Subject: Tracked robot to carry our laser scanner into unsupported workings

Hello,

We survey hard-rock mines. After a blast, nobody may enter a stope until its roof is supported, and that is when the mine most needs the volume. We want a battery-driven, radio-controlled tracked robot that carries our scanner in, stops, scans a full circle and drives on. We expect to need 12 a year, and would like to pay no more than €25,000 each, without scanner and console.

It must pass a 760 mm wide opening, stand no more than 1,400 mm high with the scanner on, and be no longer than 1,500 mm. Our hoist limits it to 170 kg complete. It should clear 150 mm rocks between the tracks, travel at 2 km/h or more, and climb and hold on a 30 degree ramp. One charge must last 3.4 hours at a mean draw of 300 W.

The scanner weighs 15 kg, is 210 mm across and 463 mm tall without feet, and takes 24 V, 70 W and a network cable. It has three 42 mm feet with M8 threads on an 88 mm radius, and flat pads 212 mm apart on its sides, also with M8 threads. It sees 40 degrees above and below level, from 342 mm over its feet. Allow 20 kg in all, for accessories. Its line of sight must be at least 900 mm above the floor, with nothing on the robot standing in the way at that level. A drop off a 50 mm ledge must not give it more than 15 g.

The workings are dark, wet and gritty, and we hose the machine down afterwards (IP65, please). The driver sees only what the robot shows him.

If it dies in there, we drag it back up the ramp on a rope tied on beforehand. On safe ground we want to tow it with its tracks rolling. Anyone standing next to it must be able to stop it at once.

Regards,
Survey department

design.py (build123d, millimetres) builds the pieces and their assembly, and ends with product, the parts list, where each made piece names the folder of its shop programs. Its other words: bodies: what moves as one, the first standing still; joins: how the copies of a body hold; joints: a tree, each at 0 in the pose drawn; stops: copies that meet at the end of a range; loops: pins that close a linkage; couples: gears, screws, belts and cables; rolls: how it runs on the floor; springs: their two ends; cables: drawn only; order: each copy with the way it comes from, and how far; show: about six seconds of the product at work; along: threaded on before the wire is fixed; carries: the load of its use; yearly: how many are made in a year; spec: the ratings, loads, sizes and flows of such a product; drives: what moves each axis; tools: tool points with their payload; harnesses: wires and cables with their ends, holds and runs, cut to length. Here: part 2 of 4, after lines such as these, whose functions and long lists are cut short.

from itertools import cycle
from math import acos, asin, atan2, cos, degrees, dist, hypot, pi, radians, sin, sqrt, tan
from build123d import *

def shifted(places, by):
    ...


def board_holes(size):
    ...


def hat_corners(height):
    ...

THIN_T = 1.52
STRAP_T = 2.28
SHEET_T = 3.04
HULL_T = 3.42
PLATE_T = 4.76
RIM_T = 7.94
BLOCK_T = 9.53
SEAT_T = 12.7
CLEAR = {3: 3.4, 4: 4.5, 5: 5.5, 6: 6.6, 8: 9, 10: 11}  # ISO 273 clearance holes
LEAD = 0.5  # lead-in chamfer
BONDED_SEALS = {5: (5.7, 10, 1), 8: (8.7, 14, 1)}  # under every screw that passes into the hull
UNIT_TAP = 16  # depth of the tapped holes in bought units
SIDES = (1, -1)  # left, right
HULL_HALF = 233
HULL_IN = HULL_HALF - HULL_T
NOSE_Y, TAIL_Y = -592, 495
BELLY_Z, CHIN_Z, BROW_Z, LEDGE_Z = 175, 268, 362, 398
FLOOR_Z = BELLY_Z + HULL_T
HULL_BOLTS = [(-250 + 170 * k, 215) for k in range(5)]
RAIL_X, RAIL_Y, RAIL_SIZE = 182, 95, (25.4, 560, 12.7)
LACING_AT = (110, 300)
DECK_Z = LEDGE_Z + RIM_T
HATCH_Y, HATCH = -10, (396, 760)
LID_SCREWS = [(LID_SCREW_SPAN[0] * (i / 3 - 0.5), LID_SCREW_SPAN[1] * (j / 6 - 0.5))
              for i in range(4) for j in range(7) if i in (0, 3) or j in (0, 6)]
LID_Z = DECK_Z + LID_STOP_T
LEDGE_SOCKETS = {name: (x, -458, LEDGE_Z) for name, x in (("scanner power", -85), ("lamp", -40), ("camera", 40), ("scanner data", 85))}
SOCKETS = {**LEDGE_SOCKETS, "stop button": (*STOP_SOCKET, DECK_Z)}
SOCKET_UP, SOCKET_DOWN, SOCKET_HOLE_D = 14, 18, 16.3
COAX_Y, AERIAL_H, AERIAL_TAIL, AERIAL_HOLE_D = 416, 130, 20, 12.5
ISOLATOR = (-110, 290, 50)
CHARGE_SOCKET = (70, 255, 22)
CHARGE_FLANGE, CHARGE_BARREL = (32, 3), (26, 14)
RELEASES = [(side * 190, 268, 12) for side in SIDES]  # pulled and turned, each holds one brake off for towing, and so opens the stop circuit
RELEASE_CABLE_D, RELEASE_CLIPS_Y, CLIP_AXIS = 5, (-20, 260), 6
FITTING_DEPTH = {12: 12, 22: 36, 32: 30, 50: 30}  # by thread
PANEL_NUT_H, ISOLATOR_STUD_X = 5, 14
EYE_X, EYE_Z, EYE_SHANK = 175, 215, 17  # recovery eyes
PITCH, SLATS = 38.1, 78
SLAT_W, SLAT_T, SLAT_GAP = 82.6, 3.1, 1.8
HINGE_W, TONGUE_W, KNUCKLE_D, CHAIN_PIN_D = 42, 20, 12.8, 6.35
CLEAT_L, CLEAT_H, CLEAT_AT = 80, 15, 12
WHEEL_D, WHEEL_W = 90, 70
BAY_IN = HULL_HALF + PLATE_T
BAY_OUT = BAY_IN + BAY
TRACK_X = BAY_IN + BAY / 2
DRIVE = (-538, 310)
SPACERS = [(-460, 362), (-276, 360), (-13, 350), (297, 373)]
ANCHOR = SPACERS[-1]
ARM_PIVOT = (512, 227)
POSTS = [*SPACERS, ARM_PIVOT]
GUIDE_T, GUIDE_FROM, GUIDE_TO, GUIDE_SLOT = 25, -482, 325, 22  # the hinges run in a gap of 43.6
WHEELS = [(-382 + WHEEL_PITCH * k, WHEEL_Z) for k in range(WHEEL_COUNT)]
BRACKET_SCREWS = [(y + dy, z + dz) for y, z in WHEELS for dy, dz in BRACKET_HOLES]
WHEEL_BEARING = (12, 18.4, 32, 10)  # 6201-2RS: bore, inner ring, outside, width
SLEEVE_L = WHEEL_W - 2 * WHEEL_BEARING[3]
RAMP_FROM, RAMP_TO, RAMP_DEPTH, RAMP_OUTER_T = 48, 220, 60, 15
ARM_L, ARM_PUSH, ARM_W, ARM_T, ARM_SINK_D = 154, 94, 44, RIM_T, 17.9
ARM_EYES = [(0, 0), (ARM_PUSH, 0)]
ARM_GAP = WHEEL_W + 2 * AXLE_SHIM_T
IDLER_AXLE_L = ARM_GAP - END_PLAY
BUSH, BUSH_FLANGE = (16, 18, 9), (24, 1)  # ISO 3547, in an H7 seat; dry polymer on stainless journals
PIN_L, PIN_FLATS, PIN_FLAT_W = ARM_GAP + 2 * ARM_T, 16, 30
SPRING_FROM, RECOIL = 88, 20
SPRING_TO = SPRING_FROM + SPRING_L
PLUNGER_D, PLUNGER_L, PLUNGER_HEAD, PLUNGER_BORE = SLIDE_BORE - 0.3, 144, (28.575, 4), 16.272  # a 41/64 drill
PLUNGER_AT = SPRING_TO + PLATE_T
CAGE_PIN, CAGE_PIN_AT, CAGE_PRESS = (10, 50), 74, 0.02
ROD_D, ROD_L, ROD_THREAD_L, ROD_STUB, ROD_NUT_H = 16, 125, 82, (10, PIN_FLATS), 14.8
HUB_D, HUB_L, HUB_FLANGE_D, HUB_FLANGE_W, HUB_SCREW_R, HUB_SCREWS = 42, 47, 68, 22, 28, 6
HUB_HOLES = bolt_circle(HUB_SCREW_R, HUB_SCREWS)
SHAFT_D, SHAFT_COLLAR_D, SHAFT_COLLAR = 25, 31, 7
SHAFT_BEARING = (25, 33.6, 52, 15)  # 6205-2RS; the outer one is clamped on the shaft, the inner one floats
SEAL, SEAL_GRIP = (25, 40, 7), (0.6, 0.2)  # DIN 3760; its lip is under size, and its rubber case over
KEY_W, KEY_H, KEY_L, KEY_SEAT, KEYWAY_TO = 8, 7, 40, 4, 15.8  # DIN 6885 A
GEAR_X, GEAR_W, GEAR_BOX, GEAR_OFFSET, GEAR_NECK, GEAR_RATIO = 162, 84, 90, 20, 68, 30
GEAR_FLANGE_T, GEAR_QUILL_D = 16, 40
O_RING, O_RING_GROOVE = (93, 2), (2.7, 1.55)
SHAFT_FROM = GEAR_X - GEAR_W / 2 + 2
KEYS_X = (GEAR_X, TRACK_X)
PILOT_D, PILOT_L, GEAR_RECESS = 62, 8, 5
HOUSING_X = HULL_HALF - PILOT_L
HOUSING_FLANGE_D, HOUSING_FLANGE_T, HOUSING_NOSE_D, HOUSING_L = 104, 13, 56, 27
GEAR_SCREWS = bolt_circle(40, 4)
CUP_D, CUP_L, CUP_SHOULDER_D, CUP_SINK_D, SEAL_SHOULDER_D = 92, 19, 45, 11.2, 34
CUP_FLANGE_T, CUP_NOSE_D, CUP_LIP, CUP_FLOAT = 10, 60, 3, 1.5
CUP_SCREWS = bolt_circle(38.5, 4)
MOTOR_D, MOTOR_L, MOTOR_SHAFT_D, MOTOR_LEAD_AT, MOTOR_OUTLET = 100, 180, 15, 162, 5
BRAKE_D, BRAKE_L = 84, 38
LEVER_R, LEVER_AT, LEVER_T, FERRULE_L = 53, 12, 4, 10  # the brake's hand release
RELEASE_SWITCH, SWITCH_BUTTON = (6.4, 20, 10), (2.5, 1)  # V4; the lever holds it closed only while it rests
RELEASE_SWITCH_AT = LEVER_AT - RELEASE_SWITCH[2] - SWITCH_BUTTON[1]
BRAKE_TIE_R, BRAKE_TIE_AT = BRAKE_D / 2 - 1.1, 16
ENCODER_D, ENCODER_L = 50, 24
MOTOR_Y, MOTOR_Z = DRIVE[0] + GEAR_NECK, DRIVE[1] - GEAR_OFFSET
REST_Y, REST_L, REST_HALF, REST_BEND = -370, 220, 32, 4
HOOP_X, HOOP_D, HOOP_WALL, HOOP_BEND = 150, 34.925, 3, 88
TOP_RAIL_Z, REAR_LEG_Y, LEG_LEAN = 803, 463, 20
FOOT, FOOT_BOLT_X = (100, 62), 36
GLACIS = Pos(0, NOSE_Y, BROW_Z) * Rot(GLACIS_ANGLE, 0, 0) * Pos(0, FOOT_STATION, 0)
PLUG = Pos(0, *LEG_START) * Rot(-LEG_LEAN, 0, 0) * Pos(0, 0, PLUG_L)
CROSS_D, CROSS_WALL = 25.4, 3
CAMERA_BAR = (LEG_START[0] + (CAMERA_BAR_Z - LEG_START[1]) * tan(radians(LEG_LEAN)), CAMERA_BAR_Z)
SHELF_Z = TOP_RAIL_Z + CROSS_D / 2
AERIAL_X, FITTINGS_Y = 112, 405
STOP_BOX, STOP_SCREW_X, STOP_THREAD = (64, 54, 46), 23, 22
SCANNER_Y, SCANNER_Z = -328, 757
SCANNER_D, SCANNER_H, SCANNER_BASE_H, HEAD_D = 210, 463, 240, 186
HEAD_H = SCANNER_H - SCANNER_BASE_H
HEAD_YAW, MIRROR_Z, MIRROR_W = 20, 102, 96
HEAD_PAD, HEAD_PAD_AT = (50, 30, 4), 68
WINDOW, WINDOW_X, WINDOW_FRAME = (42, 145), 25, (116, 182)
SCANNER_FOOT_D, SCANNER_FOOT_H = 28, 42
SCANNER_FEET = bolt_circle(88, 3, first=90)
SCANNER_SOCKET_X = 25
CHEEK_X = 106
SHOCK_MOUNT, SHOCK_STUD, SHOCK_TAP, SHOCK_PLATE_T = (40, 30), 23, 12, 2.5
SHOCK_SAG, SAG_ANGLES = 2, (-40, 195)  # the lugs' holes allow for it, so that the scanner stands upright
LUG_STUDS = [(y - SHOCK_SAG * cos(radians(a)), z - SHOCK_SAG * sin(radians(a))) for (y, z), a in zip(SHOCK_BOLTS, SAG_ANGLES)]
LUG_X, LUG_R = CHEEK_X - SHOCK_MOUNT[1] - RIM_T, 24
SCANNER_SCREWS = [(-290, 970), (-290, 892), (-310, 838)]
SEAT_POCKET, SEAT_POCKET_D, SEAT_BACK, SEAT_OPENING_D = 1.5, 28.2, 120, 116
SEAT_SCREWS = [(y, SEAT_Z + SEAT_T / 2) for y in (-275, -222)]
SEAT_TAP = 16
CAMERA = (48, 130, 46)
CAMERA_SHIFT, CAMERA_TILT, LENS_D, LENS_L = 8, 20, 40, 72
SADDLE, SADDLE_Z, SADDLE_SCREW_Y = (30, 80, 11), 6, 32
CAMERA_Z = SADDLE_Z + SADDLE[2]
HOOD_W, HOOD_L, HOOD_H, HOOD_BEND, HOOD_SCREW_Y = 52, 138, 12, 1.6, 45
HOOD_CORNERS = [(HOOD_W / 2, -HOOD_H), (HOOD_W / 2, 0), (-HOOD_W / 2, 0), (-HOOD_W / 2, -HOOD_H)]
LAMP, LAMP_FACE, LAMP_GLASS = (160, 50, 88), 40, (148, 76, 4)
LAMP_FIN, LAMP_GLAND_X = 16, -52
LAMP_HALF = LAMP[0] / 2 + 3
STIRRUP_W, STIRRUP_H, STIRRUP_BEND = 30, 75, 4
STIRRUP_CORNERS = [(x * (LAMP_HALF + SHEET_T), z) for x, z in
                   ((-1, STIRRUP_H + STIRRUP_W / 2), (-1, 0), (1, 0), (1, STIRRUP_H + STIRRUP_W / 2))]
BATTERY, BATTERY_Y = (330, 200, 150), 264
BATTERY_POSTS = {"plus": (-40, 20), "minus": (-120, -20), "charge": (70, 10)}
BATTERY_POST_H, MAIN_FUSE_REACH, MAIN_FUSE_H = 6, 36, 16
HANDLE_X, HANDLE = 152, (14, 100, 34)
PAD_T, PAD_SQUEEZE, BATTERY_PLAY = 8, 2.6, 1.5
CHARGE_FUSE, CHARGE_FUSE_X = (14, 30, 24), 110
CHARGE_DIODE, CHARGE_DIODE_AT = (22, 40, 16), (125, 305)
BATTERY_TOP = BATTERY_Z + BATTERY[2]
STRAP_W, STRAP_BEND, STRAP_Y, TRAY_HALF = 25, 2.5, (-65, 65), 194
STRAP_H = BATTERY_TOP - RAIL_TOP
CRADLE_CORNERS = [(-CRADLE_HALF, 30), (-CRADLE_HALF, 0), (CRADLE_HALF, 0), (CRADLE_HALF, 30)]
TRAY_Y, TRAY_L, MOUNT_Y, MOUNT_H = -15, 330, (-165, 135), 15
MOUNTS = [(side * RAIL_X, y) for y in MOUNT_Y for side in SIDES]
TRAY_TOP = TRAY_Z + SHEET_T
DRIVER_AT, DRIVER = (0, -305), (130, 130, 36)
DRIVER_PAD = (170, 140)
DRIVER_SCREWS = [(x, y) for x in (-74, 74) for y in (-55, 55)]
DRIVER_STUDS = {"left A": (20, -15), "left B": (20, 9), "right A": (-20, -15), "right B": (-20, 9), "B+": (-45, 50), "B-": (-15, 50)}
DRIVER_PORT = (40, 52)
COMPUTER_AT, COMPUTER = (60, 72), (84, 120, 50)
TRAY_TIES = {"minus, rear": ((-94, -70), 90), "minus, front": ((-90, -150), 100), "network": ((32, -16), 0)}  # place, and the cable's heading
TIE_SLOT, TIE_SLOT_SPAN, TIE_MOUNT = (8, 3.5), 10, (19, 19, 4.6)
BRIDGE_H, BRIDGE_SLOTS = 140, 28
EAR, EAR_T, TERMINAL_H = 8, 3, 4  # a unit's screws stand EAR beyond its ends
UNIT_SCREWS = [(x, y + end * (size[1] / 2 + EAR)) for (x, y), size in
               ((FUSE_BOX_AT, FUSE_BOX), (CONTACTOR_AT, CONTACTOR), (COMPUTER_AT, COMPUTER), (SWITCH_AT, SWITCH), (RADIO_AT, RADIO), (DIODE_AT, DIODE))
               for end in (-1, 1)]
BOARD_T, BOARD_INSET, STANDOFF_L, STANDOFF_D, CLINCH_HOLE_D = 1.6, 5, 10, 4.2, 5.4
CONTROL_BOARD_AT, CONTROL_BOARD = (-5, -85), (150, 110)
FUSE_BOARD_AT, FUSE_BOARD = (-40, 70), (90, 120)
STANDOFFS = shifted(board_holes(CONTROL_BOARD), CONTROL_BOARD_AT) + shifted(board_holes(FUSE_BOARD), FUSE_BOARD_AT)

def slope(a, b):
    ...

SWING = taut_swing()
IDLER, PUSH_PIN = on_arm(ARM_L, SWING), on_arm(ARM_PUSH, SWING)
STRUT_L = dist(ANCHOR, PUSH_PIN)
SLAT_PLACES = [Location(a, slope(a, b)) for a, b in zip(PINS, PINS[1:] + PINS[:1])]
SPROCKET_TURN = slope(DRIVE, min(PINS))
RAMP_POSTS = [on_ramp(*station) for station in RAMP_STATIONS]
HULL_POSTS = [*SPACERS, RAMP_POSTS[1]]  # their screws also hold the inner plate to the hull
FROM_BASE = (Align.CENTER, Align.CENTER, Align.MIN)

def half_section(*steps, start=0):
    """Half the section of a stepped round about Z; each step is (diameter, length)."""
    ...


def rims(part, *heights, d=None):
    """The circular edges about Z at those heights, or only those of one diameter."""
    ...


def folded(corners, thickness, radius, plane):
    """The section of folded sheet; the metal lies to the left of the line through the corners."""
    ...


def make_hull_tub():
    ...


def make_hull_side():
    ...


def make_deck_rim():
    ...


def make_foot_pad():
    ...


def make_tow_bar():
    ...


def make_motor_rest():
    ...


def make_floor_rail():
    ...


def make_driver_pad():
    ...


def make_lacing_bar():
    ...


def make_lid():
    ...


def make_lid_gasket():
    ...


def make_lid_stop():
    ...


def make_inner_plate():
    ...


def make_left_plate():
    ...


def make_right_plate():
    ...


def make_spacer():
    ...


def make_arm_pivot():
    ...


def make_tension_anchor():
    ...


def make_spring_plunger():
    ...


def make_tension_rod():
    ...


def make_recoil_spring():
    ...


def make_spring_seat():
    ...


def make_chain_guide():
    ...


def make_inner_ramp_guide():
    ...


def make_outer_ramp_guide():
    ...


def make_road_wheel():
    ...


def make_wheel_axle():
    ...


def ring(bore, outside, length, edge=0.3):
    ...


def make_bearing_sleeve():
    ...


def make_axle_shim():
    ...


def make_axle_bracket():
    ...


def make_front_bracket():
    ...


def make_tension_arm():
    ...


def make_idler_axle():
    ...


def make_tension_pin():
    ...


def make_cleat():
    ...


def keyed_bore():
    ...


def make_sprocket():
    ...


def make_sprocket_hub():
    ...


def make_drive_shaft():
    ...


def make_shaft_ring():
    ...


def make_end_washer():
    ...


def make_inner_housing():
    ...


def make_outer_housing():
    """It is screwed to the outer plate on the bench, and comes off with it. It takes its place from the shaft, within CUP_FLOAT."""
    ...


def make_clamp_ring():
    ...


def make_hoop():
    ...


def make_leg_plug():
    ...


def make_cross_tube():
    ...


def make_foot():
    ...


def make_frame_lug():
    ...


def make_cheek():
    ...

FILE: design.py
def make_scanner_seat():
    with BuildPart() as seat:
        with BuildSketch() as outline:
            with BuildLine():
                Polyline((CHEEK_X, 0), (CHEEK_X, SEAT_BACK), (-CHEEK_X, SEAT_BACK), (-CHEEK_X, 0))
                CenterArc((0, 0), CHEEK_X, 180, 180)
            make_face()
            fillet(outline.vertices().group_by(Axis.Y)[-1], 4)
            Circle(SEAT_OPENING_D / 2, mode=Mode.SUBTRACT)
        extrude(amount=SEAT_T)
        with Locations((0, 0, SEAT_T)), Locations(*SCANNER_FEET):
            CounterBoreHole(CLEAR[8] / 2, SEAT_POCKET_D / 2, SEAT_POCKET)
        with Locations(*[outward(side, CHEEK_X, (y - SCANNER_Y, SEAT_T / 2)) for side in SIDES for y, _ in SEAT_SCREWS]):
            Hole(6 / 2, SEAT_TAP)
    return seat.part


def make_camera_saddle():
    with BuildPart() as saddle:
        with Locations((0, 0, SADDLE_Z)):
            Box(*SADDLE, align=FROM_BASE)
        fillet(saddle.edges().filter_by(Axis.X), 2)
        Cylinder(CROSS_D / 2, SADDLE[0], rotation=(0, 90, 0), mode=Mode.SUBTRACT)
        with GridLocations(0, 2 * SADDLE_SCREW_Y, 1, 2):
            Hole(CLEAR[5] / 2)
    return saddle.part


def make_camera_hood():
    with BuildPart() as hood:
        extrude(folded(HOOD_CORNERS, THIN_T, HOOD_BEND, Plane.XZ), amount=HOOD_L / 2, both=True)
        with GridLocations(0, 2 * HOOD_SCREW_Y, 1, 2):
            Hole(CLEAR[3] / 2)
    return hood.part


def make_lamp_stirrup():
    with BuildPart() as stirrup:
        extrude(folded(STIRRUP_CORNERS, SHEET_T, STIRRUP_BEND, Plane.XZ), amount=STIRRUP_W / 2, both=True)
        fillet(stirrup.edges().filter_by(Axis.X).group_by(Axis.Z)[-1], 12)
        with GridLocations(2 * FOOT_BOLT_X, 0, 2, 1):
            Hole(CLEAR[8] / 2)
        with Locations(outward(1, 0, (0, STIRRUP_H))):
            Hole(CLEAR[8] / 2)
    return stirrup.part


# Trays and boards

def make_battery_tray():
    with BuildPart() as tray:
        extrude(folded(CRADLE_CORNERS, STRAP_T, STRAP_BEND, Plane.YZ), amount=TRAY_HALF, both=True)
        with Locations(*[(side * RAIL_X, y) for side in SIDES for y in STRAP_Y]):
            Hole(CLEAR[6] / 2)
    return tray.part


def make_battery_pad():
    with BuildPart() as pad:
        with BuildSketch():
            RectangleRounded(BATTERY[0] - 10, STRAP_W, 5)
        extrude(amount=PAD_T)
    return pad.part


def make_strap(height=STRAP_H):
    with BuildPart() as strap:
        extrude(folded(hat_corners(height), STRAP_T, STRAP_BEND, Plane.XZ), amount=STRAP_W / 2, both=True)
        with GridLocations(2 * RAIL_X, 0, 2, 1):
            Hole(CLEAR[6] / 2)
    return strap.part


def make_cable_bridge():
    with BuildPart() as bridge:
        add(make_strap(BRIDGE_H))
        with BuildSketch(Plane.XY.offset(BRIDGE_H)), GridLocations(TIE_SLOT_SPAN, 0, BRIDGE_SLOTS, 1):
            SlotOverall(*TIE_SLOT, rotation=90)
        extrude(amount=-STRAP_T, mode=Mode.SUBTRACT)
    return bridge.part


def make_electronics_tray():
    with BuildPart() as tray:
        with BuildSketch():
            with Locations((0, TRAY_Y)):
                RectangleRounded(2 * TRAY_HALF, TRAY_L, 10)
            for d, places in ((CLEAR[6], MOUNTS), (CLINCH_HOLE_D, UNIT_SCREWS), (STANDOFF_D, STANDOFFS)):
                with Locations(*places):
                    Circle(d / 2, mode=Mode.SUBTRACT)
            with Locations(*[Location(*place) for place in TRAY_TIES.values()]), GridLocations(0, TIE_SLOT_SPAN, 1, 2):
                SlotOverall(*TIE_SLOT, mode=Mode.SUBTRACT)
        extrude(amount=SHEET_T)
    return tray.part


def bare_board(size):
    with BuildPart() as board:
        with BuildSketch():
            Rectangle(*size)
            with Locations(*board_holes(size)):
                Circle(3.2 / 2, mode=Mode.SUBTRACT)
        extrude(amount=BOARD_T)
    return board.part


def make_control_board():
    return bare_board(CONTROL_BOARD)


def make_fuse_board():
    return bare_board(FUSE_BOARD)


# Bought units

def make_chain():
    """One closed loop. A slat reaches from its pin along +X to the next, with its outer face toward -Y."""
    r, eye = KNUCKLE_D / 2, (HINGE_W - TONGUE_W - 1) / 2
    with BuildPart() as slat:
        with Locations((PITCH / 2, -r + SLAT_T / 2)):
            Box(PITCH - SLAT_GAP, SLAT_T, SLAT_W)
        with Locations((PITCH, 0)):
            Box(KNUCKLE_D + 2, KNUCKLE_D + 2, TONGUE_W + 1, mode=Mode.SUBTRACT)
        with Locations(*[(0, 0, side * (TONGUE_W + eye + 1) / 2) for side in SIDES]):
            Box(KNUCKLE_D + 2, KNUCKLE_D + 2, eye + 1, mode=Mode.SUBTRACT)
        with Locations(*[(PITCH, 0, side * (HINGE_W - eye) / 2) for side in SIDES]):
            Cylinder(r, eye)
        Cylinder(r, TONGUE_W)
        Cylinder(CHAIN_PIN_D / 2, HINGE_W - 1)
    with BuildPart() as chain:
        with Locations(*SLAT_PLACES):
            add(slat.part)
    return chain.part


def make_left_gearbox():
    """The output lies along X, and the motor's flange faces +Y."""
    flange = HULL_IN - GEAR_X
    with BuildPart() as case:
        with BuildSketch(Plane.YZ):
            RectangleRounded(GEAR_BOX, GEAR_BOX, 36)
        extrude(amount=GEAR_W / 2, both=True)
        with BuildSketch(Plane.YZ):
            Circle(70 / 2)
        extrude(amount=flange)
        with BuildSketch(Plane.YZ.offset(flange)):
            RectangleRounded(76, 76, 9)
            with Locations(*GEAR_SCREWS):
                Circle(8 / 2, mode=Mode.SUBTRACT)
        extrude(amount=-GEAR_FLANGE_T)
        motor_face = Plane((0, GEAR_NECK, -GEAR_OFFSET), x_dir=(1, 0, 0), z_dir=(0, -1, 0))
        with Locations(motor_face):
            Cylinder(MOTOR_D / 2, 10, align=FROM_BASE)
            Cylinder(48 / 2, GEAR_NECK - 10, align=FROM_BASE)
            Cylinder(19 / 2, GEAR_NECK - 15, align=FROM_BASE, mode=Mode.SUBTRACT)
        with Locations(Plane.YZ):
            Cylinder(82 / 2, 50, mode=Mode.SUBTRACT)
            Hole(GEAR_QUILL_D / 2)
        with Locations(Plane.YZ.offset(flange)):
            Hole(PILOT_D / 2, GEAR_RECESS)
    return case.part


def make_right_gearbox():
    with BuildPart() as case:
        mirror(make_left_gearbox(), about=Plane.YZ)
    return case.part


def make_gearbox_output():
    quill = (GEAR_QUILL_D - 0.06, GEAR_W / 2 - 24.9)
    with BuildPart() as output:  # hollow shaft with the hypoid crown wheel
        revolve(half_section(quill, (46, 5), (quill[0], 30), (80, 12), (46, 2.8), quill, start=-GEAR_W / 2))
        extrude(keyed_bore(), amount=GEAR_W, both=True, mode=Mode.SUBTRACT)
    return output.part


def make_motor_stator():
    with BuildPart() as stator:
        revolve(half_section((MOTOR_D, 16), (MOTOR_D - 4, MOTOR_L - 52), (MOTOR_D, 36)))
        chamfer(rims(stator, MOTOR_L), 3)
        with Locations((MOTOR_D / 2, 0, MOTOR_LEAD_AT)):  # outlet of the leads
            Box(2 * MOTOR_OUTLET, 14, 24)
        revolve(half_section((MOTOR_SHAFT_D, 14), (66, MOTOR_L - 28), (MOTOR_SHAFT_D, 14)), mode=Mode.SUBTRACT)
    return stator.part


def make_motor_rotor():
    d = MOTOR_SHAFT_D - 0.06
    with BuildPart() as rotor:  # pinion, shaft, armature, commutator, brake disc and code wheel
        revolve(half_section((18, 18), (d, 44.1), (24, 10), (64, 105), (36, 36.8), (d, 36.1), (66, 6), (d, 20), (38, 2), start=-48))
    return rotor.part


def make_brake():
    with BuildPart() as brake:
        Cylinder(BRAKE_D / 2, BRAKE_L, align=FROM_BASE)
        chamfer(rims(brake, BRAKE_L), 2)
        with Locations((8 - LEVER_R, 0, LEVER_AT), (8 - LEVER_R, 0, BRAKE_L - LEVER_T)):  # hand release, and the abutment of its cable
            Box(30, 12, LEVER_T, align=FROM_BASE)
        with Locations((-LEVER_R, 0, BRAKE_L)):
            Cylinder(8 / 2, FERRULE_L, align=FROM_BASE)
        with Locations((-BRAKE_D / 2, 0, RELEASE_SWITCH_AT)):  # pad for the release switch
            Box(*RELEASE_SWITCH, align=(Align.MIN, Align.CENTER, Align.MIN))
        with Locations(*[Plane((0, side * BRAKE_TIE_R, BRAKE_TIE_AT), x_dir=(1, 0, 0), z_dir=(0, side, 0)) for side in SIDES]):
            add(make_tie_mount())  # for the switch's lead, either way up
        revolve(half_section((MOTOR_SHAFT_D + 3, 21.7), (68, 6.6), (MOTOR_SHAFT_D + 3, 9.7)), mode=Mode.SUBTRACT)
    return brake.part


def make_release_switch():
    with BuildPart() as switch:  # with its button pressed
        Box(*RELEASE_SWITCH, align=FROM_BASE)
        revolve(half_section(SWITCH_BUTTON, start=RELEASE_SWITCH[2]))
    return switch.part


def make_encoder():
    with BuildPart() as encoder:
        Cylinder(ENCODER_D / 2, ENCODER_L, align=FROM_BASE)
        fillet(rims(encoder, ENCODER_L), 3)
        Hole(42 / 2, 15)
    return encoder.part


def make_key():
    with BuildPart() as key:
        with BuildSketch(Plane.YZ.offset(SHAFT_D / 2 - KEY_SEAT)):
            SlotOverall(KEY_L, KEY_W, rotation=90)
        extrude(amount=KEY_H)
    return key.part


def make_arm_bush():
    with BuildPart() as bush:
        revolve(half_section(BUSH_FLANGE, (BUSH[1], BUSH[2] - BUSH_FLANGE[1]), start=-BUSH_FLANGE[1]))
        chamfer(rims(bush, BUSH[2] - BUSH_FLANGE[1]), LEAD)
        Hole(BUSH[0] / 2)
    return bush.part


def make_shaft_seal():
    with BuildPart() as seal:
        add(ring(SEAL[0] - SEAL_GRIP[0], SEAL[1] + SEAL_GRIP[1], SEAL[2]))
        with BuildSketch(Plane.XY.offset(SEAL[2])):
            Circle(SEAL[1] / 2 - 2)
            Circle(SEAL[0] / 2 + 2, mode=Mode.SUBTRACT)
        extrude(amount=-4.5, mode=Mode.SUBTRACT)
    return seal.part


def make_o_ring():
    with BuildPart() as seal:
        Torus((O_RING[0] + O_RING[1]) / 2, O_RING[1] / 2)
    return seal.part


def make_scanner_base():
    screws = shifted(SCANNER_SCREWS, (-SCANNER_Y, -SCANNER_Z))
    with BuildPart() as base:
        Cylinder(SCANNER_D / 2, SCANNER_BASE_H, align=FROM_BASE, rotation=(0, 0, 90))
        chamfer(rims(base, SCANNER_BASE_H), 11)
        chamfer(rims(base, 0), 1.5)
        with Locations((0, 0, SCANNER_BASE_H - 16)):  # seam under the shoulder ring
            Torus(SCANNER_D / 2, 0.7, rotation=(0, 0, 90), mode=Mode.SUBTRACT)
        with BuildSketch(Plane.YZ):  # mounting pads
            with Locations((32, 144)):
                RectangleRounded(50, 156, 8)
        extrude(amount=CHEEK_X, both=True)
        with Locations(*[outward(side, CHEEK_X, place) for side in SIDES for place in screws]):
            Hole(8 / 2, UNIT_TAP)
        with Locations((0, 0, -SCANNER_FOOT_H)), Locations(*SCANNER_FEET):
            Cylinder(SCANNER_FOOT_D / 2, SCANNER_FOOT_H, align=FROM_BASE)
            Hole(8 / 2, UNIT_TAP)
        for z, angles in ((12, (27, 147, 267)), (202, (-63, -3, 57, 177))):  # sunk case screws
            with Locations(*[Rot(0, 0, a) * Pos(0, -SCANNER_D / 2, z) * Rot(90, 0, 0) for a in angles]):
                Hole(7 / 2, 3)
                with Locations((0, 0, -3)):
                    add(button_screw(3, 4))
        with Locations((0, 0, -SOCKET_UP)), GridLocations(2 * SCANNER_SOCKET_X, 0, 2, 1):
            Cylinder(16 / 2, SOCKET_UP, align=FROM_BASE)
        revolve(half_section((110, 12.2), (80, 29.9), start=SCANNER_BASE_H - 42.1), mode=Mode.SUBTRACT)
    return base.part


def window_openings():
    with BuildSketch(Plane.XZ, mode=Mode.PRIVATE) as openings:
        with Locations((0, MIRROR_Z)), GridLocations(2 * WINDOW_X, 0, 2, 1):
            RectangleRounded(*WINDOW, 12)
    return openings.sketch


def make_scanner_head():
    r = HEAD_D / 2
    with BuildPart() as head:
        Cylinder(r + 2.5, HEAD_H, align=FROM_BASE)
        with BuildSketch(Plane.XZ):  # the raised frame round the windows
            with Locations((0, MIRROR_Z - 2)):
                RectangleRounded(*WINDOW_FRAME, 8)
        extrude(amount=HEAD_D, mode=Mode.INTERSECT)
        revolve(half_section((109, 12), (79.94, 30.5), (HEAD_D, HEAD_H - 14), (HEAD_D - 3, 1.5), (HEAD_D + 1, 12), start=-42))
        fillet(rims(head, HEAD_H), 4)
        with Locations(Rot(0, 0, -66) * Pos(0, -r, 92)):  # block on the side
            Box(34, 18, 52)
        with Locations((0, 0, HEAD_H)):
            with Locations((40, 12)):
                Cylinder(8 / 2, 14, align=FROM_BASE)
            with PolarLocations(r - 12, 6):
                Cylinder(8 / 2, 2.5, align=FROM_BASE)
        with BuildSketch(Plane.XY.offset(HEAD_H)), Locations((0, -HEAD_PAD_AT)):  # raised pad on the lid, over the windows
            RectangleRounded(*HEAD_PAD[:2], 6)
        extrude(amount=HEAD_PAD[2])
        with Locations(*[Rot(0, 0, a) * Pos(0, -r - 2.5, MIRROR_Z + z) * Rot(90, 0, 0) for a in (-32, 0, 32) for z in (-83, 80)]):
            Hole(7 / 2, 2)
            with Locations((0, 0, -2)):
                add(button_screw(3, 4))
        with Locations((0, 0, MIRROR_Z)):  # the mirror's chamber and bearings
            Box(MIRROR_W + 0.4, 120, WINDOW[1] + 10, mode=Mode.SUBTRACT)
            Cylinder(12 / 2, MIRROR_W + 32, rotation=(0, 90, 0), mode=Mode.SUBTRACT)
        extrude(window_openings(), amount=HEAD_D, mode=Mode.SUBTRACT)
    return head.part


def make_scanner_window():
    with BuildPart() as pane:
        Cylinder(HEAD_D / 2 - 3, HEAD_H)
        Hole(HEAD_D / 2 - 6)
        with BuildSketch(Plane.XZ):
            with Locations((WINDOW_X, 0)):
                RectangleRounded(*WINDOW, 12)
        extrude(amount=HEAD_D, mode=Mode.INTERSECT)
    return pane.part


def make_scanner_mirror():
    with BuildPart() as prism:
        with BuildSketch(Plane.YZ):
            RegularPolygon(50, 3)
        extrude(amount=MIRROR_W / 2, both=True)
        Cylinder(11.94 / 2, MIRROR_W + 30, rotation=(0, 90, 0))
    return prism.part


def make_camera():
    with BuildPart() as camera:
        with Locations((0, CAMERA_SHIFT)):
            Box(*CAMERA, align=FROM_BASE)
        fillet(camera.edges().filter_by(Axis.Y), 4)
        with Locations(Plane((0, CAMERA_SHIFT - CAMERA[1] / 2, CAMERA[2] / 2), z_dir=(0, -1, 0))):
            Cylinder(LENS_D / 2 + 2, 10, align=FROM_BASE)
            Cylinder(LENS_D / 2, LENS_L, align=FROM_BASE)
            with Locations((0, 0, LENS_L)):
                CounterBoreHole(LENS_D / 4, LENS_D / 2 - 2, 6, 8)
            with Locations((0, 0, -CAMERA[1] - SOCKET_UP)):
                Cylinder(16 / 2, SOCKET_UP, align=FROM_BASE)
        with GridLocations(0, 2 * SADDLE_SCREW_Y, 1, 2):
            Hole(5 / 2, UNIT_TAP)
        with Locations((0, CAMERA_SHIFT, CAMERA[2])), GridLocations(0, 2 * HOOD_SCREW_Y, 1, 2):
            Hole(3 / 2, UNIT_TAP / 2)
    return camera.part


def make_floodlight():
    with BuildPart() as lamp:
        with BuildSketch(Plane.XZ.offset(LAMP_FACE)):
            RectangleRounded(LAMP[0], LAMP[2], 12)
        extrude(amount=-LAMP[1])
        chamfer(lamp.edges().group_by(Axis.Y)[0], 2)
        with BuildSketch(Plane.XZ.offset(LAMP_FACE - LAMP[1])):  # cooling fins, and the cable's gland
            with GridLocations(11, 0, 7, 1):
                Rectangle(3, LAMP[2] - 16)
            with Locations((LAMP_GLAND_X, 0)):
                RegularPolygon(8, 6)
        extrude(amount=-LAMP_FIN)
        with BuildSketch(Plane.XZ.offset(LAMP_FACE)):
            RectangleRounded(*LAMP_GLASS[:2], 7)
        extrude(amount=-LAMP_GLASS[2] - 1, mode=Mode.SUBTRACT)
        Cylinder(18 / 2, 2 * LAMP_HALF, rotation=(0, 90, 0))
        with Locations(*[outward(side, LAMP_HALF, (0, 0)) for side in SIDES]):
            Hole(8 / 2, UNIT_TAP)
    return lamp.part


def make_floodlight_lens():
    with BuildPart() as lens:
        with BuildSketch(Plane.XZ.offset(LAMP_FACE - 1)):
            RectangleRounded(*LAMP_GLASS[:2], 7)
        extrude(amount=-LAMP_GLASS[2])
    return lens.part


def make_aerial():
    with BuildPart() as aerial:
        revolve(half_section((12, AERIAL_TAIL), (20, 10), (11, 24), (6, AERIAL_H - 34), start=-AERIAL_TAIL))
        fillet(rims(aerial, AERIAL_H) + rims(aerial, 10, d=20), 2)
    return aerial.part


def make_coax_bulkhead():
    with BuildPart() as bulkhead:  # SMA at both ends
        revolve(half_section((12, AERIAL_TAIL), (6.35, SOCKET_UP), start=-AERIAL_TAIL))
        with BuildSketch():
            RegularPolygon(HEXAGON[12] / 2, 6, major_radius=False)
        extrude(amount=4)
    return bulkhead.part


def make_stop_box():
    with BuildPart() as box:  # hangs under the shelf, with its button aft and its socket down
        with BuildSketch(Plane.XZ):
            RectangleRounded(STOP_BOX[0], STOP_BOX[2], 4)
        extrude(amount=STOP_BOX[1] / 2, both=True)
        with Locations(Pos(0, STOP_BOX[1] / 2) * Rot(-90, 0, 0)):
            Hole(STOP_THREAD / 2, FITTING_DEPTH[STOP_THREAD])
        with Locations((0, 0, STOP_BOX[2] / 2)), GridLocations(2 * STOP_SCREW_X, 0, 2, 1):
            Hole(5 / 2, UNIT_TAP)
        with Locations(under(STOP_BOX[2] / 2)):
            Cylinder(16 / 2, SOCKET_UP, align=FROM_BASE)
    return box.part


def make_deck_socket():
    with BuildPart() as socket:  # IEC 61076-2, M12
        revolve(half_section((16, SOCKET_DOWN), (15, SOCKET_UP), start=-SOCKET_DOWN))
        with BuildSketch():
            RegularPolygon(20 / 2, 6, major_radius=False)
        extrude(amount=4)
    return socket.part


def wall_fitting(thread, *head, recess=0):
    """A fitting for a wall: a threaded barrel below z = 0, and the steps of its head above."""
    top = sum(length for _, length in head)
    with BuildPart() as fitting:
        revolve(half_section((thread, FITTING_DEPTH[thread]), *head, start=-FITTING_DEPTH[thread]))
        fillet(rims(fitting, top), 3)
        if recess:
            with Locations((0, 0, top)):
                Hole(recess / 2, 3)
    return fitting.part


def make_isolator():
    with BuildPart() as switch:
        add(wall_fitting(ISOLATOR[2], (66, 6), (48, 10)))
        with BuildSketch(Plane.XY.offset(16)):
            SlotOverall(40, 12, rotation=90)
        extrude(amount=14)
        with Locations(Pos(0, 0, -FITTING_DEPTH[ISOLATOR[2]]) * Rot(180, 0, 0)), GridLocations(2 * ISOLATOR_STUD_X, 0, 2, 1):
            add(terminal(8))
    return switch.part


def make_brake_release():
    with BuildPart() as handle:
        add(wall_fitting(RELEASES[0][2], (20, 8), (9, 28)))
        with BuildSketch(Plane.XY.offset(30)):
            SlotOverall(50, 14, rotation=90)
        extrude(amount=12)
        fillet(handle.edges().group_by(Axis.Z)[-1], 3)
    return handle.part


def make_cable_clip():
    with BuildPart() as clip:  # the cable lies along X
        Box(*TIE_MOUNT[:2], 1.2, align=FROM_BASE)
        Box(10, RELEASE_CABLE_D + 3, CLIP_AXIS + 2, align=FROM_BASE)
        with Locations((0, 0, CLIP_AXIS)):
            Cylinder(RELEASE_CABLE_D / 2, 10, rotation=(0, 90, 0), mode=Mode.SUBTRACT)
    return clip.part


def make_charge_cap():
    with BuildPart() as cap:
        Cylinder(CHARGE_FLANGE[0] / 2, CHARGE_BARREL[1] + 3, align=FROM_BASE)
        fillet(cap.edges().group_by(Axis.Z)[-1], 2)
        revolve(half_section(CHARGE_BARREL), mode=Mode.SUBTRACT)
        with PolarLocations(CHARGE_FLANGE[0] / 2, 12):
            Box(2, 2, CHARGE_BARREL[1], align=FROM_BASE)
    return cap.part


def make_recovery_eye():
    with BuildPart() as eye:  # DIN 580, M10
        revolve(half_section((10, EYE_SHANK), (25, 8), start=-EYE_SHANK))
        with Locations((0, 0, 23)):
            Torus(17.5, 5, rotation=(90, 0, 0))
    return eye.part


def terminal(d):
    """A stud on its boss, with the nut that holds a cable lug down."""
    with BuildPart() as stud:
        revolve(half_section((2 * d, TERMINAL_H), (d, d + 4)))
        with BuildSketch(Plane.XY.offset(TERMINAL_H + 1.5)):
            RegularPolygon(HEXAGON[d] / 2, 6, major_radius=False)
        extrude(amount=0.8 * d)
    return stud.part


def make_battery():
    with BuildPart() as battery:
        Box(*BATTERY, align=FROM_BASE)
        fillet(battery.edges().filter_by(Axis.Y), 6)
        with BuildSketch(*[Plane.YZ.offset(side * HANDLE_X) for side in SIDES]), Locations((0, BATTERY[2])):
            RectangleRounded(HANDLE[1], 2 * HANDLE[2], 14)
            RectangleRounded(HANDLE[1] - 12, 2 * HANDLE[2] - 12, 8, mode=Mode.SUBTRACT)
        extrude(amount=HANDLE[0] / 2, both=True)
        with Locations((0, 0, BATTERY[2])), Locations(*BATTERY_POSTS.values()):
            Cylinder(20 / 2, BATTERY_POST_H, align=FROM_BASE)
        with Locations((*BATTERY_POSTS["plus"], BATTERY[2] + BATTERY_POST_H)):
            Hole(8 / 2, UNIT_TAP)
        with Locations((*BATTERY_POSTS["minus"], BATTERY[2] + BATTERY_POST_H)):
            add(terminal(8))
    return battery.part


def make_main_fuse():
    with BuildPart() as fuse:  # a cube fuse on a bar that is bolted to the battery's plus post
        with Locations((-MAIN_FUSE_REACH / 2, 0)):
            Box(MAIN_FUSE_REACH + 22, 22, EAR_T, align=FROM_BASE)
        Hole(8.4 / 2)
        with Locations((-MAIN_FUSE_REACH, 0)):
            Box(22, 22, MAIN_FUSE_H, align=FROM_BASE)
            with Locations((0, 0, MAIN_FUSE_H)):
                add(terminal(8))
    return fuse.part


def make_motor_driver():
    with BuildPart() as driver:
        with BuildSketch():
            RectangleRounded(DRIVER_PAD[0] - 6, DRIVER[1], 5)
            with Locations(*DRIVER_SCREWS):
                Circle(CLEAR[5] / 2, mode=Mode.SUBTRACT)
        extrude(amount=EAR_T)
        Box(*DRIVER, align=FROM_BASE)
        with Locations((0, 0, DRIVER[2])):
            with Locations((0, -DRIVER[1] / 2)), GridLocations(10, 0, 12, 1):
                Box(6, 70, 24, mode=Mode.SUBTRACT)
            with Locations(*DRIVER_STUDS.values()):
                add(terminal(6))
            with Locations(DRIVER_PORT):
                Box(12, 8, TERMINAL_H, align=FROM_BASE)
    return driver.part


def tray_unit(size, studs=(), sockets=()):
    """A cased unit with an ear at each end, and its studs or sockets on top."""
    with BuildPart() as unit:
        with BuildSketch():
            RectangleRounded(size[0], size[1], 5)
        extrude(amount=size[2])
        with BuildSketch():
            RectangleRounded(size[0] - 14, size[1] + 4 * EAR - 2, 4)
            with GridLocations(0, size[1] + 2 * EAR, 1, 2):
                Circle(CLEAR[4] / 2, mode=Mode.SUBTRACT)
        extrude(amount=EAR_T)
        for place in studs:
            with Locations((*place, size[2])):
                add(terminal(6))
        for place in sockets:
            with Locations((*place, size[2])):
                Box(17, 16, TERMINAL_H, align=FROM_BASE)
    return unit.part


def make_precharge_resistor():
    with BuildPart() as resistor:  # on the contactor's side, wired across its main contacts by its maker
        Box(27, 28, 2, align=FROM_BASE)
        Box(27, 14, 14, align=FROM_BASE)
        chamfer(resistor.edges().filter_by(Axis.X).group_by(Axis.Z)[-1], 3)
    return resistor.part


def make_rubber_mount():
    with BuildPart() as mount:
        revolve(half_section((6, 10), (20, MOUNT_H), start=-10))
        with Locations((0, 0, MOUNT_H)):
            Hole(6 / 2, UNIT_TAP / 2)
    return mount.part

def make_shock_mount():
    d, height = SHOCK_MOUNT
    with BuildPart() as mount:  # as it sits, sheared along X by the scanner's weight
        with BuildSketch(Plane.XY.offset(SHOCK_PLATE_T), Plane((SHOCK_SAG, 0, height - SHOCK_PLATE_T))):
            Circle(d / 2)
        loft()
        revolve(half_section((10, SHOCK_STUD), (d, SHOCK_PLATE_T), start=-SHOCK_STUD))
        with Locations((SHOCK_SAG, 0, height)):
            Cylinder(d / 2, SHOCK_PLATE_T, align=(Align.CENTER, Align.CENTER, Align.MAX))
            Hole(10 / 2, SHOCK_TAP)
    return mount.part


def make_tie_mount():
    with BuildPart() as mount:  # the cable lies along X
        Box(*TIE_MOUNT[:2], 1.2, align=FROM_BASE)
        Box(10, 6, TIE_MOUNT[2], align=FROM_BASE)
        with Locations((0, 0, 1.2)):
            Box(6, 6, 2.2, align=FROM_BASE, mode=Mode.SUBTRACT)
    return mount.part


# Standard parts

HEXAGON = {6: 10, 8: 13, 10: 16, 12: 18, 16: 20, 22: 27, 32: 38, 50: 58}  # across flats
BUTTON_HEADS = {3: (5.7, 2), 4: (7.6, 2.5), 5: (9.5, 3), 6: (10.5, 4), 8: (14, 5)}  # head, key
CAP_HEADS = {5: (8.5, 4), 6: (10, 5), 8: (13, 6)}
BOLT_HEADS = {8: 5.3, 10: 6.4}
LOCK_NUTS = {8: 6.8, 10: 8.4, 12: 10.8}
WASHERS = {8: (8.4, 16, 1.6), 10: (10.5, 20, 2), 12: (13, 24, 2.5)}


def button_screw(d, length):
    head, key = BUTTON_HEADS[d]
    with BuildPart() as screw:
        with BuildSketch(Plane.XZ):
            with BuildLine():
                side = Polyline((0.37 * d, 0.55 * d), (0, 0.55 * d), (0, -length), (d / 2, -length), (d / 2, 0), (head / 2, 0), (head / 2, 0.08 * d))
                RadiusArc(side @ 0, side @ 1, head / 2)
            make_face()
        revolve()
        with BuildSketch(Plane.XY.offset(0.2 * d)):
            RegularPolygon(key / 2, 6, major_radius=False)
        extrude(amount=d, mode=Mode.SUBTRACT)
    return screw.part


def cap_screw(d, length):
    head, key = CAP_HEADS[d]
    with BuildPart() as screw:
        revolve(half_section((d, length), (head, d), start=-length))
        chamfer(rims(screw, -length, d), LEAD)
        with BuildSketch(Plane.XY.offset(0.45 * d)):
            RegularPolygon(key / 2, 6, major_radius=False)
        extrude(amount=d, mode=Mode.SUBTRACT)
    return screw.part


def countersunk_screw(d, length):
    with BuildPart() as screw:
        revolve(half_section((d, length), start=-length))
        Cone(d / 2, 1.12 * d, 0.62 * d, align=(Align.CENTER, Align.CENTER, Align.MAX))
        with BuildSketch():
            RegularPolygon(0.3 * d, 6, major_radius=False)
        extrude(amount=-0.44 * d, mode=Mode.SUBTRACT)
    return screw.part


def hexagon(flats, height):
    corner = flats / 2 / cos(pi / 6)
    with BuildPart() as body:
        Cylinder(corner + 0.1, height, align=FROM_BASE)
        chamfer(rims(body, 0, height), min(0.1 * corner, height / 4))
        with BuildSketch():
            RegularPolygon(corner, 6)
        extrude(amount=height, mode=Mode.INTERSECT)
    return body.part


def hex_bolt(d, length):
    with BuildPart() as bolt:
        add(hexagon(HEXAGON[d], BOLT_HEADS[d]))
        revolve(half_section((d, length), start=-length))
        chamfer(rims(bolt, -length), LEAD)
    return bolt.part


def nut(d, height, insert=False, flats=None):
    with BuildPart() as body:
        add(hexagon(flats or HEXAGON[d], height))
        if insert:
            with Locations((0, 0, height)):
                Cone(0.47 * HEXAGON[d], 0.4 * HEXAGON[d], 0.3 * d, align=FROM_BASE)
        Hole(d / 2)
    return body.part


def lock_nut(d):
    return nut(d, LOCK_NUTS[d], insert=True)


def washer(d):
    return ring(*WASHERS[d], edge=0)


def dowel(d, length):
    with BuildPart() as pin:
        Cylinder(d / 2, length, align=FROM_BASE)
        chamfer(rims(pin, 0, length), 2 * LEAD)
    return pin.part


def bearing_rings(bore, between, outside, width):
    with BuildPart() as outer:  # with the balls, and a contact seal in each face
        add(ring(between + 0.1, outside, width))
        with Locations((0, 0, 0), (0, 0, width)):
            Cylinder(0.43 * outside, 0.8, mode=Mode.SUBTRACT)
    return ring(bore, between, width), outer.part


def make_clinch_nut():
    with BuildPart() as body:
        revolve(half_section((CLINCH_HOLE_D, 0.9), (7.9, 2), start=-0.9))
        Hole(4 / 2)
    return body.part


def inline_unit(size):
    """A moulded body with a lead at each end."""
    with BuildPart() as body:
        with BuildSketch():
            RectangleRounded(*size[:2], 3)
        extrude(amount=size[2])
    return body.part


# Places

def outward(side, x, place, turn=90):
    """On that side, x from the middle, with Z pointing away from the middle and X at an angle in the side view."""
    return Location(Plane((side * x, *place), x_dir=(0, cos(radians(turn)), sin(radians(turn))), z_dir=(side, 0, 0)))


def inward(side, x, place, turn=90):
    return outward(-side, -x, place, turn)


def upright(side, x, thickness):
    """For a plate that is drawn in the side view: its inner face lies x from the middle."""
    return Location(Plane.YZ.offset(x if side > 0 else -x - thickness))


def both(facing, x, places, turn=90):
    """All places on the left side, then all on the right."""
    return [facing(side, x, place, turn) for side in SIDES for place in places]


def on_shaft(*stations):
    return [outward(side, x, DRIVE, SPROCKET_TURN) for side in SIDES for x in stations]


def on_motor(station):
    return [Location(Plane((side * GEAR_X, MOTOR_Y + station, MOTOR_Z), x_dir=(-side, 0, 0), z_dir=(0, 1, 0))) for side in SIDES]


def on_rod(*stations):
    """Along each tension rod from its anchor, with Z toward the idler."""
    return [Pos(side * TRACK_X, *ANCHOR) * Rot(slope(ANCHOR, PUSH_PIN) - 90, 0, 0) * Pos(0, 0, s) for side in SIDES for s in stations]


def in_rear_wall(x, z, *_):
    return Pos(x, TAIL_Y, z) * Rot(-90, 0, 0)


def under(depth):
    """On the far face of what is that thick, facing away from it."""
    return Pos(0, 0, -depth) * Rot(180, 0, 0)


LEFT, BACK, UP = Vector(1, 0, 0), Vector(0, 1, 0), Vector(0, 0, 1)
ROLLERS = [*WHEELS, IDLER]
WHEEL_IN = TRACK_X - WHEEL_W / 2
WHEEL_BEARINGS = [outward(side, x, place) for side in SIDES for place in ROLLERS for x in (WHEEL_IN, WHEEL_IN + WHEEL_W - WHEEL_BEARING[3])]
SHAFT_BEARINGS = on_shaft(HOUSING_X, BAY_OUT - SHAFT_BEARING[3])
FEET = [Pos(side * HOOP_X, 0, 0) * seat for seat in (GLACIS, Pos(0, REAR_LEG_Y, DECK_Z)) for side in SIDES]
FOOT_PADS = [seat * under(wall) for seat, wall in zip([*FEET, GLACIS], (HULL_T, HULL_T, RIM_T, RIM_T, HULL_T))]
CLEATS = [upright(side, TRACK_X, 0) * slat * Location(Plane((CLEAT_AT, -KNUCKLE_D / 2, 0), x_dir=(0, 0, 1), z_dir=(1, 0, 0)))
          for side in SIDES for slat in SLAT_PLACES]
SPROCKET_SCREWS = [hub * flip * Pos(*hole, HUB_FLANGE_W / 2 + BLOCK_T) for hub in on_shaft(TRACK_X) for flip in (Rot(180, 0, 0), Pos()) for hole in HUB_HOLES]
ARMS = [pivot * flip * Pos(0, 0, ARM_GAP / 2) for pivot in both(outward, TRACK_X, [ARM_PIVOT], 90 - SWING) for flip in (Rot(180, 0, 0), Pos())]
ROD_AT, ROD_NUT_AT = STRUT_L - PIN_FLATS / 2, PLUNGER_AT + PLUNGER_HEAD[1]
LID_SEATS = [Pos(x, HATCH_Y + y, LID_Z + SHEET_T) for x, y in LID_SCREWS]
HULL_SEATS, POST_SEATS = both(inward, HULL_IN, HULL_BOLTS), both(inward, HULL_IN, HULL_POSTS)
GEAR_SEATS = both(outward, HULL_HALF + HOUSING_FLANGE_T, shifted(GEAR_SCREWS, DRIVE))
ON_SEAL = {d: Pos(0, 0, size[2]) for d, size in BONDED_SEALS.items()}
SOCKET_NUTS = [Pos(place) * under(HULL_T if name in LEDGE_SOCKETS else RIM_T) for name, place in SOCKETS.items()]
COAX_BULKHEADS = [Pos(side * HOOP_X, COAX_Y, DECK_Z) for side in SIDES]
AERIALS = [Pos(side * AERIAL_X, FITTINGS_Y, SHELF_Z + PLATE_T) for side in SIDES]
STOP = Pos(0, FITTINGS_Y, SHELF_Z - STOP_BOX[2] / 2)
RELEASE_SWITCHES = [place * Pos(-(BRAKE_D + RELEASE_SWITCH[0]) / 2, 0) for place in on_motor(MOTOR_L + RELEASE_SWITCH_AT)]
RELEASE_CLIPS = [(y, RELEASES[0][1]) for y in RELEASE_CLIPS_Y]
EYES = [in_rear_wall(side * EYE_X, EYE_Z) for side in SIDES]
SHOCK_SEATS = [outward(side, LUG_X + RIM_T, place, turn) for side in SIDES for place, turn in zip(LUG_STUDS, SAG_ANGLES)]
SCANNER = Pos(0, SCANNER_Y, SCANNER_Z)
HEAD = SCANNER * Pos(0, 0, SCANNER_BASE_H) * Rot(0, 0, HEAD_YAW)
MIRROR = HEAD * Pos(0, 0, MIRROR_Z)
CAMERA_MOUNT = Pos(0, *CAMERA_BAR) * Rot(CAMERA_TILT, 0, 0)
HOOD = CAMERA_MOUNT * Pos(0, CAMERA_SHIFT, CAMERA_Z + CAMERA[2] + THIN_T)
LAMP_PIVOT = Pos((GLACIS * Pos(0, 0, STIRRUP_H)).position)
MAIN_FUSE = Pos(BATTERY_POSTS["plus"][0], BATTERY_Y + BATTERY_POSTS["plus"][1], BATTERY_TOP + BATTERY_POST_H)
FRONT_STRAP, REAR_STRAP = [Pos(0, BATTERY_Y + y, BATTERY_TOP + STRAP_T) for y in STRAP_Y]
CHARGE_FUSE_SEAT = REAR_STRAP * Pos(CHARGE_FUSE_X, 0)
CHARGE_DIODE_SEAT = in_rear_wall(*CHARGE_DIODE_AT) * under(HULL_T)
TIE_MOUNTS = {  # what each is stuck on, and where
    "minus": ("Strap-1", FRONT_STRAP * Location((BATTERY_POSTS["minus"][0], 0), 90)),
    "charging": ("Strap-2", REAR_STRAP * Location((CHARGE_SOCKET[0], 0), 90)),
    "left aerial, rear": ("Strap-2", REAR_STRAP * Location((HANDLE_X - 20, 0), 90)),
    "left aerial, front": ("Strap-1", FRONT_STRAP * Location((HANDLE_X - 20, 0), 90)),
    "right aerial, rear": ("Strap-2", REAR_STRAP * Location((10, 0), 90)),
    "right aerial, front": ("Strap-1", FRONT_STRAP * Location((60, 0), 110)),
    "plus": ("Deck rim-1", Location((-88, 382, LEDGE_Z), 90) * under(0)),
    "right aerial, deck": ("Deck rim-1", Pos(-50, COAX_Y, LEDGE_Z) * under(0)),
    "rear camera": ("Deck rim-1", Pos(90, 385, LEDGE_Z) * under(0)),
    "stop button": ("Computer-1", Pos(*COMPUTER_AT, TRAY_TOP + COMPUTER[2])),
}

if __name__ == "__main__":
    hull_side, foot_pad, floor_rail, lacing_bar = make_hull_side(), make_foot_pad(), make_floor_rail(), make_lacing_bar()
    inner_plate, spacer, anchor, arm_pivot, guide = make_inner_plate(), make_spacer(), make_tension_anchor(), make_arm_pivot(), make_chain_guide()
    wheel, axle, sleeve, shim, bracket = make_road_wheel(), make_wheel_axle(), make_bearing_sleeve(), make_axle_shim(), make_axle_bracket()
    arm, idler_axle, tension_pin, rod = make_tension_arm(), make_idler_axle(), make_tension_pin(), make_tension_rod()
    recoil_spring, spring_seat, clamp_ring, motor_rest = make_recoil_spring(), make_spring_seat(), make_clamp_ring(), make_motor_rest()
    plunger, cage_pin, arm_bush, release_switch = make_spring_plunger(), dowel(*CAGE_PIN), make_arm_bush(), make_release_switch()
    front_bracket, inner_ramp_guide, outer_ramp_guide = make_front_bracket(), make_inner_ramp_guide(), make_outer_ramp_guide()
    coax_bulkhead, brake_release, cable_clip = make_coax_bulkhead(), make_brake_release(), make_cable_clip()
    chain, cleat, sprocket, hub, shaft, key = make_chain(), make_cleat(), make_sprocket(), make_sprocket_hub(), make_drive_shaft(), make_key()
    shaft_ring, end_washer, inner_housing, outer_housing = make_shaft_ring(), make_end_washer(), make_inner_housing(), make_outer_housing()
    output, stator, rotor, brake, encoder = make_gearbox_output(), make_motor_stator(), make_motor_rotor(), make_brake(), make_encoder()
    hoop, plug, cross_tube, foot, lug, cheek = make_hoop(), make_leg_plug(), make_cross_tube(), make_foot(), make_frame_lug(), make_cheek()
    seal, o_ring, window, aerial, socket, eye = make_shaft_seal(), make_o_ring(), make_scanner_window(), make_aerial(), make_deck_socket(), make_recovery_eye()
    strap, battery_pad, mount = make_strap(), make_battery_pad(), make_rubber_mount()
    clinch_nut, standoff = make_clinch_nut(), ring(3, STANDOFF_D, STANDOFF_L, 0)
    wheel_inner, wheel_outer = bearing_rings(*WHEEL_BEARING)
    shaft_inner, shaft_outer = bearing_rings(*SHAFT_BEARING)
    button = {size: button_screw(*size) for size in ((3, 6), (4, 10), (5, 12), (5, 16), (6, 10), (6, 12), (6, 16), (6, 20), (8, 16), (8, 20), (8, 25))}
    cap = {size: cap_screw(*size) for size in ((5, 20), (6, 20), (8, 30))}
    bolt = {size: hex_bolt(*size) for size in ((8, 16), (8, 20), (8, 25), (10, 16), (10, 25))}
    locks, washers = {d: lock_nut(d) for d in LOCK_NUTS}, {d: washer(d) for d in WASHERS}
    panel_nut = {d: nut(d, PANEL_NUT_H) for d in (12, 16, 22, 32, 50)}
    flush = {size: countersunk_screw(*size) for size in ((5, 25), (8, 25))}
    bonded = {d: ring(*size, edge=0) for d, size in BONDED_SEALS.items()}
    rod_nut, tie_mount, lid_stop, shock_mount = nut(ROD_D, ROD_NUT_H, flats=24), make_tie_mount(), make_lid_stop(), make_shock_mount()

    assembly = Compound(children=[
        Pos() * make_hull_tub(),  # Hull tub-1
        *[upright(side, HULL_IN, HULL_T) * hull_side for side in SIDES],  # Hull side
        Pos(0, HATCH_Y, LEDGE_Z) * make_deck_rim(),  # Deck rim-1
        *[place * foot_pad for place in FOOT_PADS],  # Foot pad
        *[Pos(side * RAIL_X, RAIL_Y, FLOOR_Z) * floor_rail for side in SIDES],  # Floor rail
        Pos(*DRIVER_AT, FLOOR_Z) * make_driver_pad(),  # Driver pad-1
        *[Pos(side * GEAR_X, REST_Y, FLOOR_Z) * motor_rest for side in SIDES],  # Motor rest
        in_rear_wall(0, EYE_Z) * under(HULL_T) * make_tow_bar(),  # Tow bar-1
        *[Pos(side * HULL_IN, *LACING_AT) * Rot(0, 0, 90 + 90 * side) * lacing_bar for side in SIDES],  # Lacing bar
        Pos(0, HATCH_Y, DECK_Z) * make_lid_gasket(),  # Lid gasket-1
        Pos(0, HATCH_Y, LID_Z) * make_lid(),  # Lid-1
        *[Pos(x, HATCH_Y + y, DECK_Z) * lid_stop for x, y in LID_SCREWS],  # Lid stop
        *[place * bonded[5] for place in LID_SEATS],  # Lid screw seal
        *[place * ON_SEAL[5] * button[5, 16] for place in LID_SEATS],  # Lid screw
        *[place * eye for place in EYES],  # Recovery eye

        *[upright(side, HULL_HALF, PLATE_T) * inner_plate for side in SIDES],  # Inner plate
        *[place * bonded[8] for place in HULL_SEATS],  # Hull screw seal
        *[place * ON_SEAL[8] * button[8, 20] for place in HULL_SEATS],  # Hull screw
        *[place * locks[8] for place in both(outward, BAY_IN, HULL_BOLTS)],  # Hull nut
        *[place * spacer for place in both(outward, BAY_IN, SPACERS + RAMP_POSTS)],  # Spacer
        *[place * arm_pivot for place in both(outward, BAY_IN, [ARM_PIVOT])],  # Arm pivot
        *[place * bonded[8] for place in POST_SEATS],  # Post screw seal
        *[place * ON_SEAL[8] * button[8, 25] for place in POST_SEATS],  # Inner post screw
        *[place * bolt[8, 20] for place in both(inward, HULL_HALF, [ARM_PIVOT])],  # Pivot screw
        *[upright(side, x, GUIDE_T) * guide for side in SIDES for x in (BAY_IN, BAY_OUT - GUIDE_T)],  # Chain guide
        *[upright(side, BAY_IN, GUIDE_T) * inner_ramp_guide for side in SIDES],  # Inner ramp guide
        *[upright(side, BAY_OUT - BLOCK_T - RAMP_OUTER_T, RAMP_OUTER_T) * outer_ramp_guide for side in SIDES],  # Outer ramp guide
        *[place * button[8, 20] for place in both(inward, HULL_HALF, RAMP_POSTS[:1])],  # Ramp screw
        upright(1, BAY_OUT, PLATE_T) * make_left_plate(),  # Left plate-1
        upright(-1, BAY_OUT, PLATE_T) * make_right_plate(),  # Right plate-1
        *[place * button[8, 20] for place in both(outward, BAY_OUT + PLATE_T, POSTS)],  # Outer post screw

        *[place * axle for place in both(outward, BAY_IN, WHEELS)],  # Wheel axle
        *[place * wheel for place in both(outward, WHEEL_IN, ROLLERS)],  # Road wheel
        *[place * wheel_inner for place in WHEEL_BEARINGS],  # Wheel bearing inner
        *[place * wheel_outer for place in WHEEL_BEARINGS],  # Wheel bearing outer
        *[place * sleeve for place in both(outward, TRACK_X - SLEEVE_L / 2, ROLLERS)],  # Bearing sleeve
        *[place * shim for place in both(outward, WHEEL_IN + WHEEL_W, ROLLERS) + both(inward, WHEEL_IN, [IDLER])],  # Axle shim
        *[upright(side, BAY_OUT - BLOCK_T, BLOCK_T) * front_bracket for side in SIDES],  # Front bracket
        *[upright(side, BAY_OUT - BLOCK_T, BLOCK_T) * Pos(*place) * bracket for side in SIDES for place in WHEELS[1:]],  # Axle bracket
        *[place * button[8, 16] for place in both(outward, BAY_OUT + PLATE_T, BRACKET_SCREWS)],  # Bracket screw
        *[place * washers[12] for place in both(inward, HULL_HALF, WHEELS)],  # Axle washer
        *[place * locks[12] for place in both(inward, HULL_HALF - WASHERS[12][2], WHEELS)],  # Axle nut

        *[place * arm for place in ARMS],  # Tension arm
        *[place * Pos(*eye) * arm_bush for place in ARMS for eye in ARM_EYES],  # Arm bush
        *[place * idler_axle for place in both(outward, TRACK_X - IDLER_AXLE_L / 2, [IDLER])],  # Idler axle
        *[place * Pos(ARM_L, 0, ARM_T) * flush[8, 25] for place in ARMS],  # Arm screw
        *[place * tension_pin for place in both(outward, TRACK_X - PIN_L / 2, [PUSH_PIN], slope(ANCHOR, PUSH_PIN) + 90)],  # Tension pin
        *[place * anchor for place in on_rod(0)],  # Tension anchor
        *[place * recoil_spring for place in on_rod(SPRING_FROM)],  # Recoil spring
        *[place * spring_seat for place in on_rod(SPRING_TO)],  # Spring seat
        *[place * under(0) * plunger for place in on_rod(PLUNGER_AT)],  # Spring plunger
        *[place * inward(1, CAGE_PIN[1] / 2, (0, 0)) * cage_pin for place in on_rod(CAGE_PIN_AT)],  # Cage pin
        *[place * rod for place in on_rod(ROD_AT)],  # Tension rod
        *[place * rod_nut for place in on_rod(ROD_NUT_AT)],  # Tension nut
        *[place * rod_nut for place in on_rod(ROD_NUT_AT + ROD_NUT_H)],  # Jam nut
        *[upright(side, TRACK_X, 0) * chain for side in SIDES],  # Chain
        *[place * cleat for place in CLEATS],  # Cleat

        *[place * shaft for place in on_shaft(SHAFT_FROM)],  # Drive shaft
        *[place * key for place in on_shaft(*KEYS_X)],  # Key
        *[place * hub for place in on_shaft(TRACK_X - HUB_L / 2)],  # Sprocket hub
        *[place * sprocket for place in on_shaft(TRACK_X - HUB_FLANGE_W / 2 - BLOCK_T, TRACK_X + HUB_FLANGE_W / 2)],  # Sprocket
        *[place * cap[6, 20] for place in SPROCKET_SCREWS],  # Sprocket screw
        *[place * shaft_ring for place in on_shaft(TRACK_X + HUB_L / 2)],  # Shaft ring
        *[place * end_washer for place in on_shaft(BAY_OUT)],  # End washer
        *[place * bolt[10, 25] for place in on_shaft(BAY_OUT + PLATE_T)],  # Shaft bolt
        *[place * shaft_inner for place in SHAFT_BEARINGS],  # Shaft bearing inner
        *[place * shaft_outer for place in SHAFT_BEARINGS],  # Shaft bearing outer
        *[place * inner_housing for place in both(outward, HOUSING_X, [DRIVE])],  # Inner housing
        *[place * seal for place in on_shaft(HOUSING_X + HOUSING_L - SEAL[2])],  # Shaft seal
        *[place * outer_housing for place in both(outward, BAY_OUT - CUP_L, [DRIVE])],  # Outer housing
        *[place * clamp_ring for place in both(inward, BAY_OUT - CUP_FLANGE_T, [DRIVE])],  # Clamp ring
        *[place * flush[5, 25] for place in both(outward, BAY_OUT + PLATE_T, shifted(CUP_SCREWS, DRIVE))],  # Housing screw
        *[place * bonded[8] for place in GEAR_SEATS],  # Gearbox screw seal
        *[place * ON_SEAL[8] * cap[8, 30] for place in GEAR_SEATS],  # Gearbox screw
        *[place * o_ring for place in on_shaft(HULL_HALF + O_RING_GROOVE[1] / 2)],  # Housing O-ring
        Pos(GEAR_X, *DRIVE) * make_left_gearbox(),  # Left gearbox-1
        Pos(-GEAR_X, *DRIVE) * make_right_gearbox(),  # Right gearbox-1
        *[place * output for place in on_shaft(GEAR_X)],  # Gearbox output
        *[place * stator for place in on_motor(0)],  # Motor stator
        *[place * rotor for place in on_motor(0)],  # Motor rotor
        *[place * brake for place in on_motor(MOTOR_L)],  # Brake
        *[place * release_switch for place in RELEASE_SWITCHES],  # Release switch
        *[place * encoder for place in on_motor(MOTOR_L + BRAKE_L)],  # Encoder

        *[upright(side, HOOP_X, 0) * hoop for side in SIDES],  # Hoop
        *[Pos(side * HOOP_X, 0, 0) * PLUG * plug for side in SIDES],  # Leg plug
        Pos(0, *CAMERA_BAR) * Rot(90 - LEG_LEAN, 0, 0) * cross_tube,  # Cross tube-1
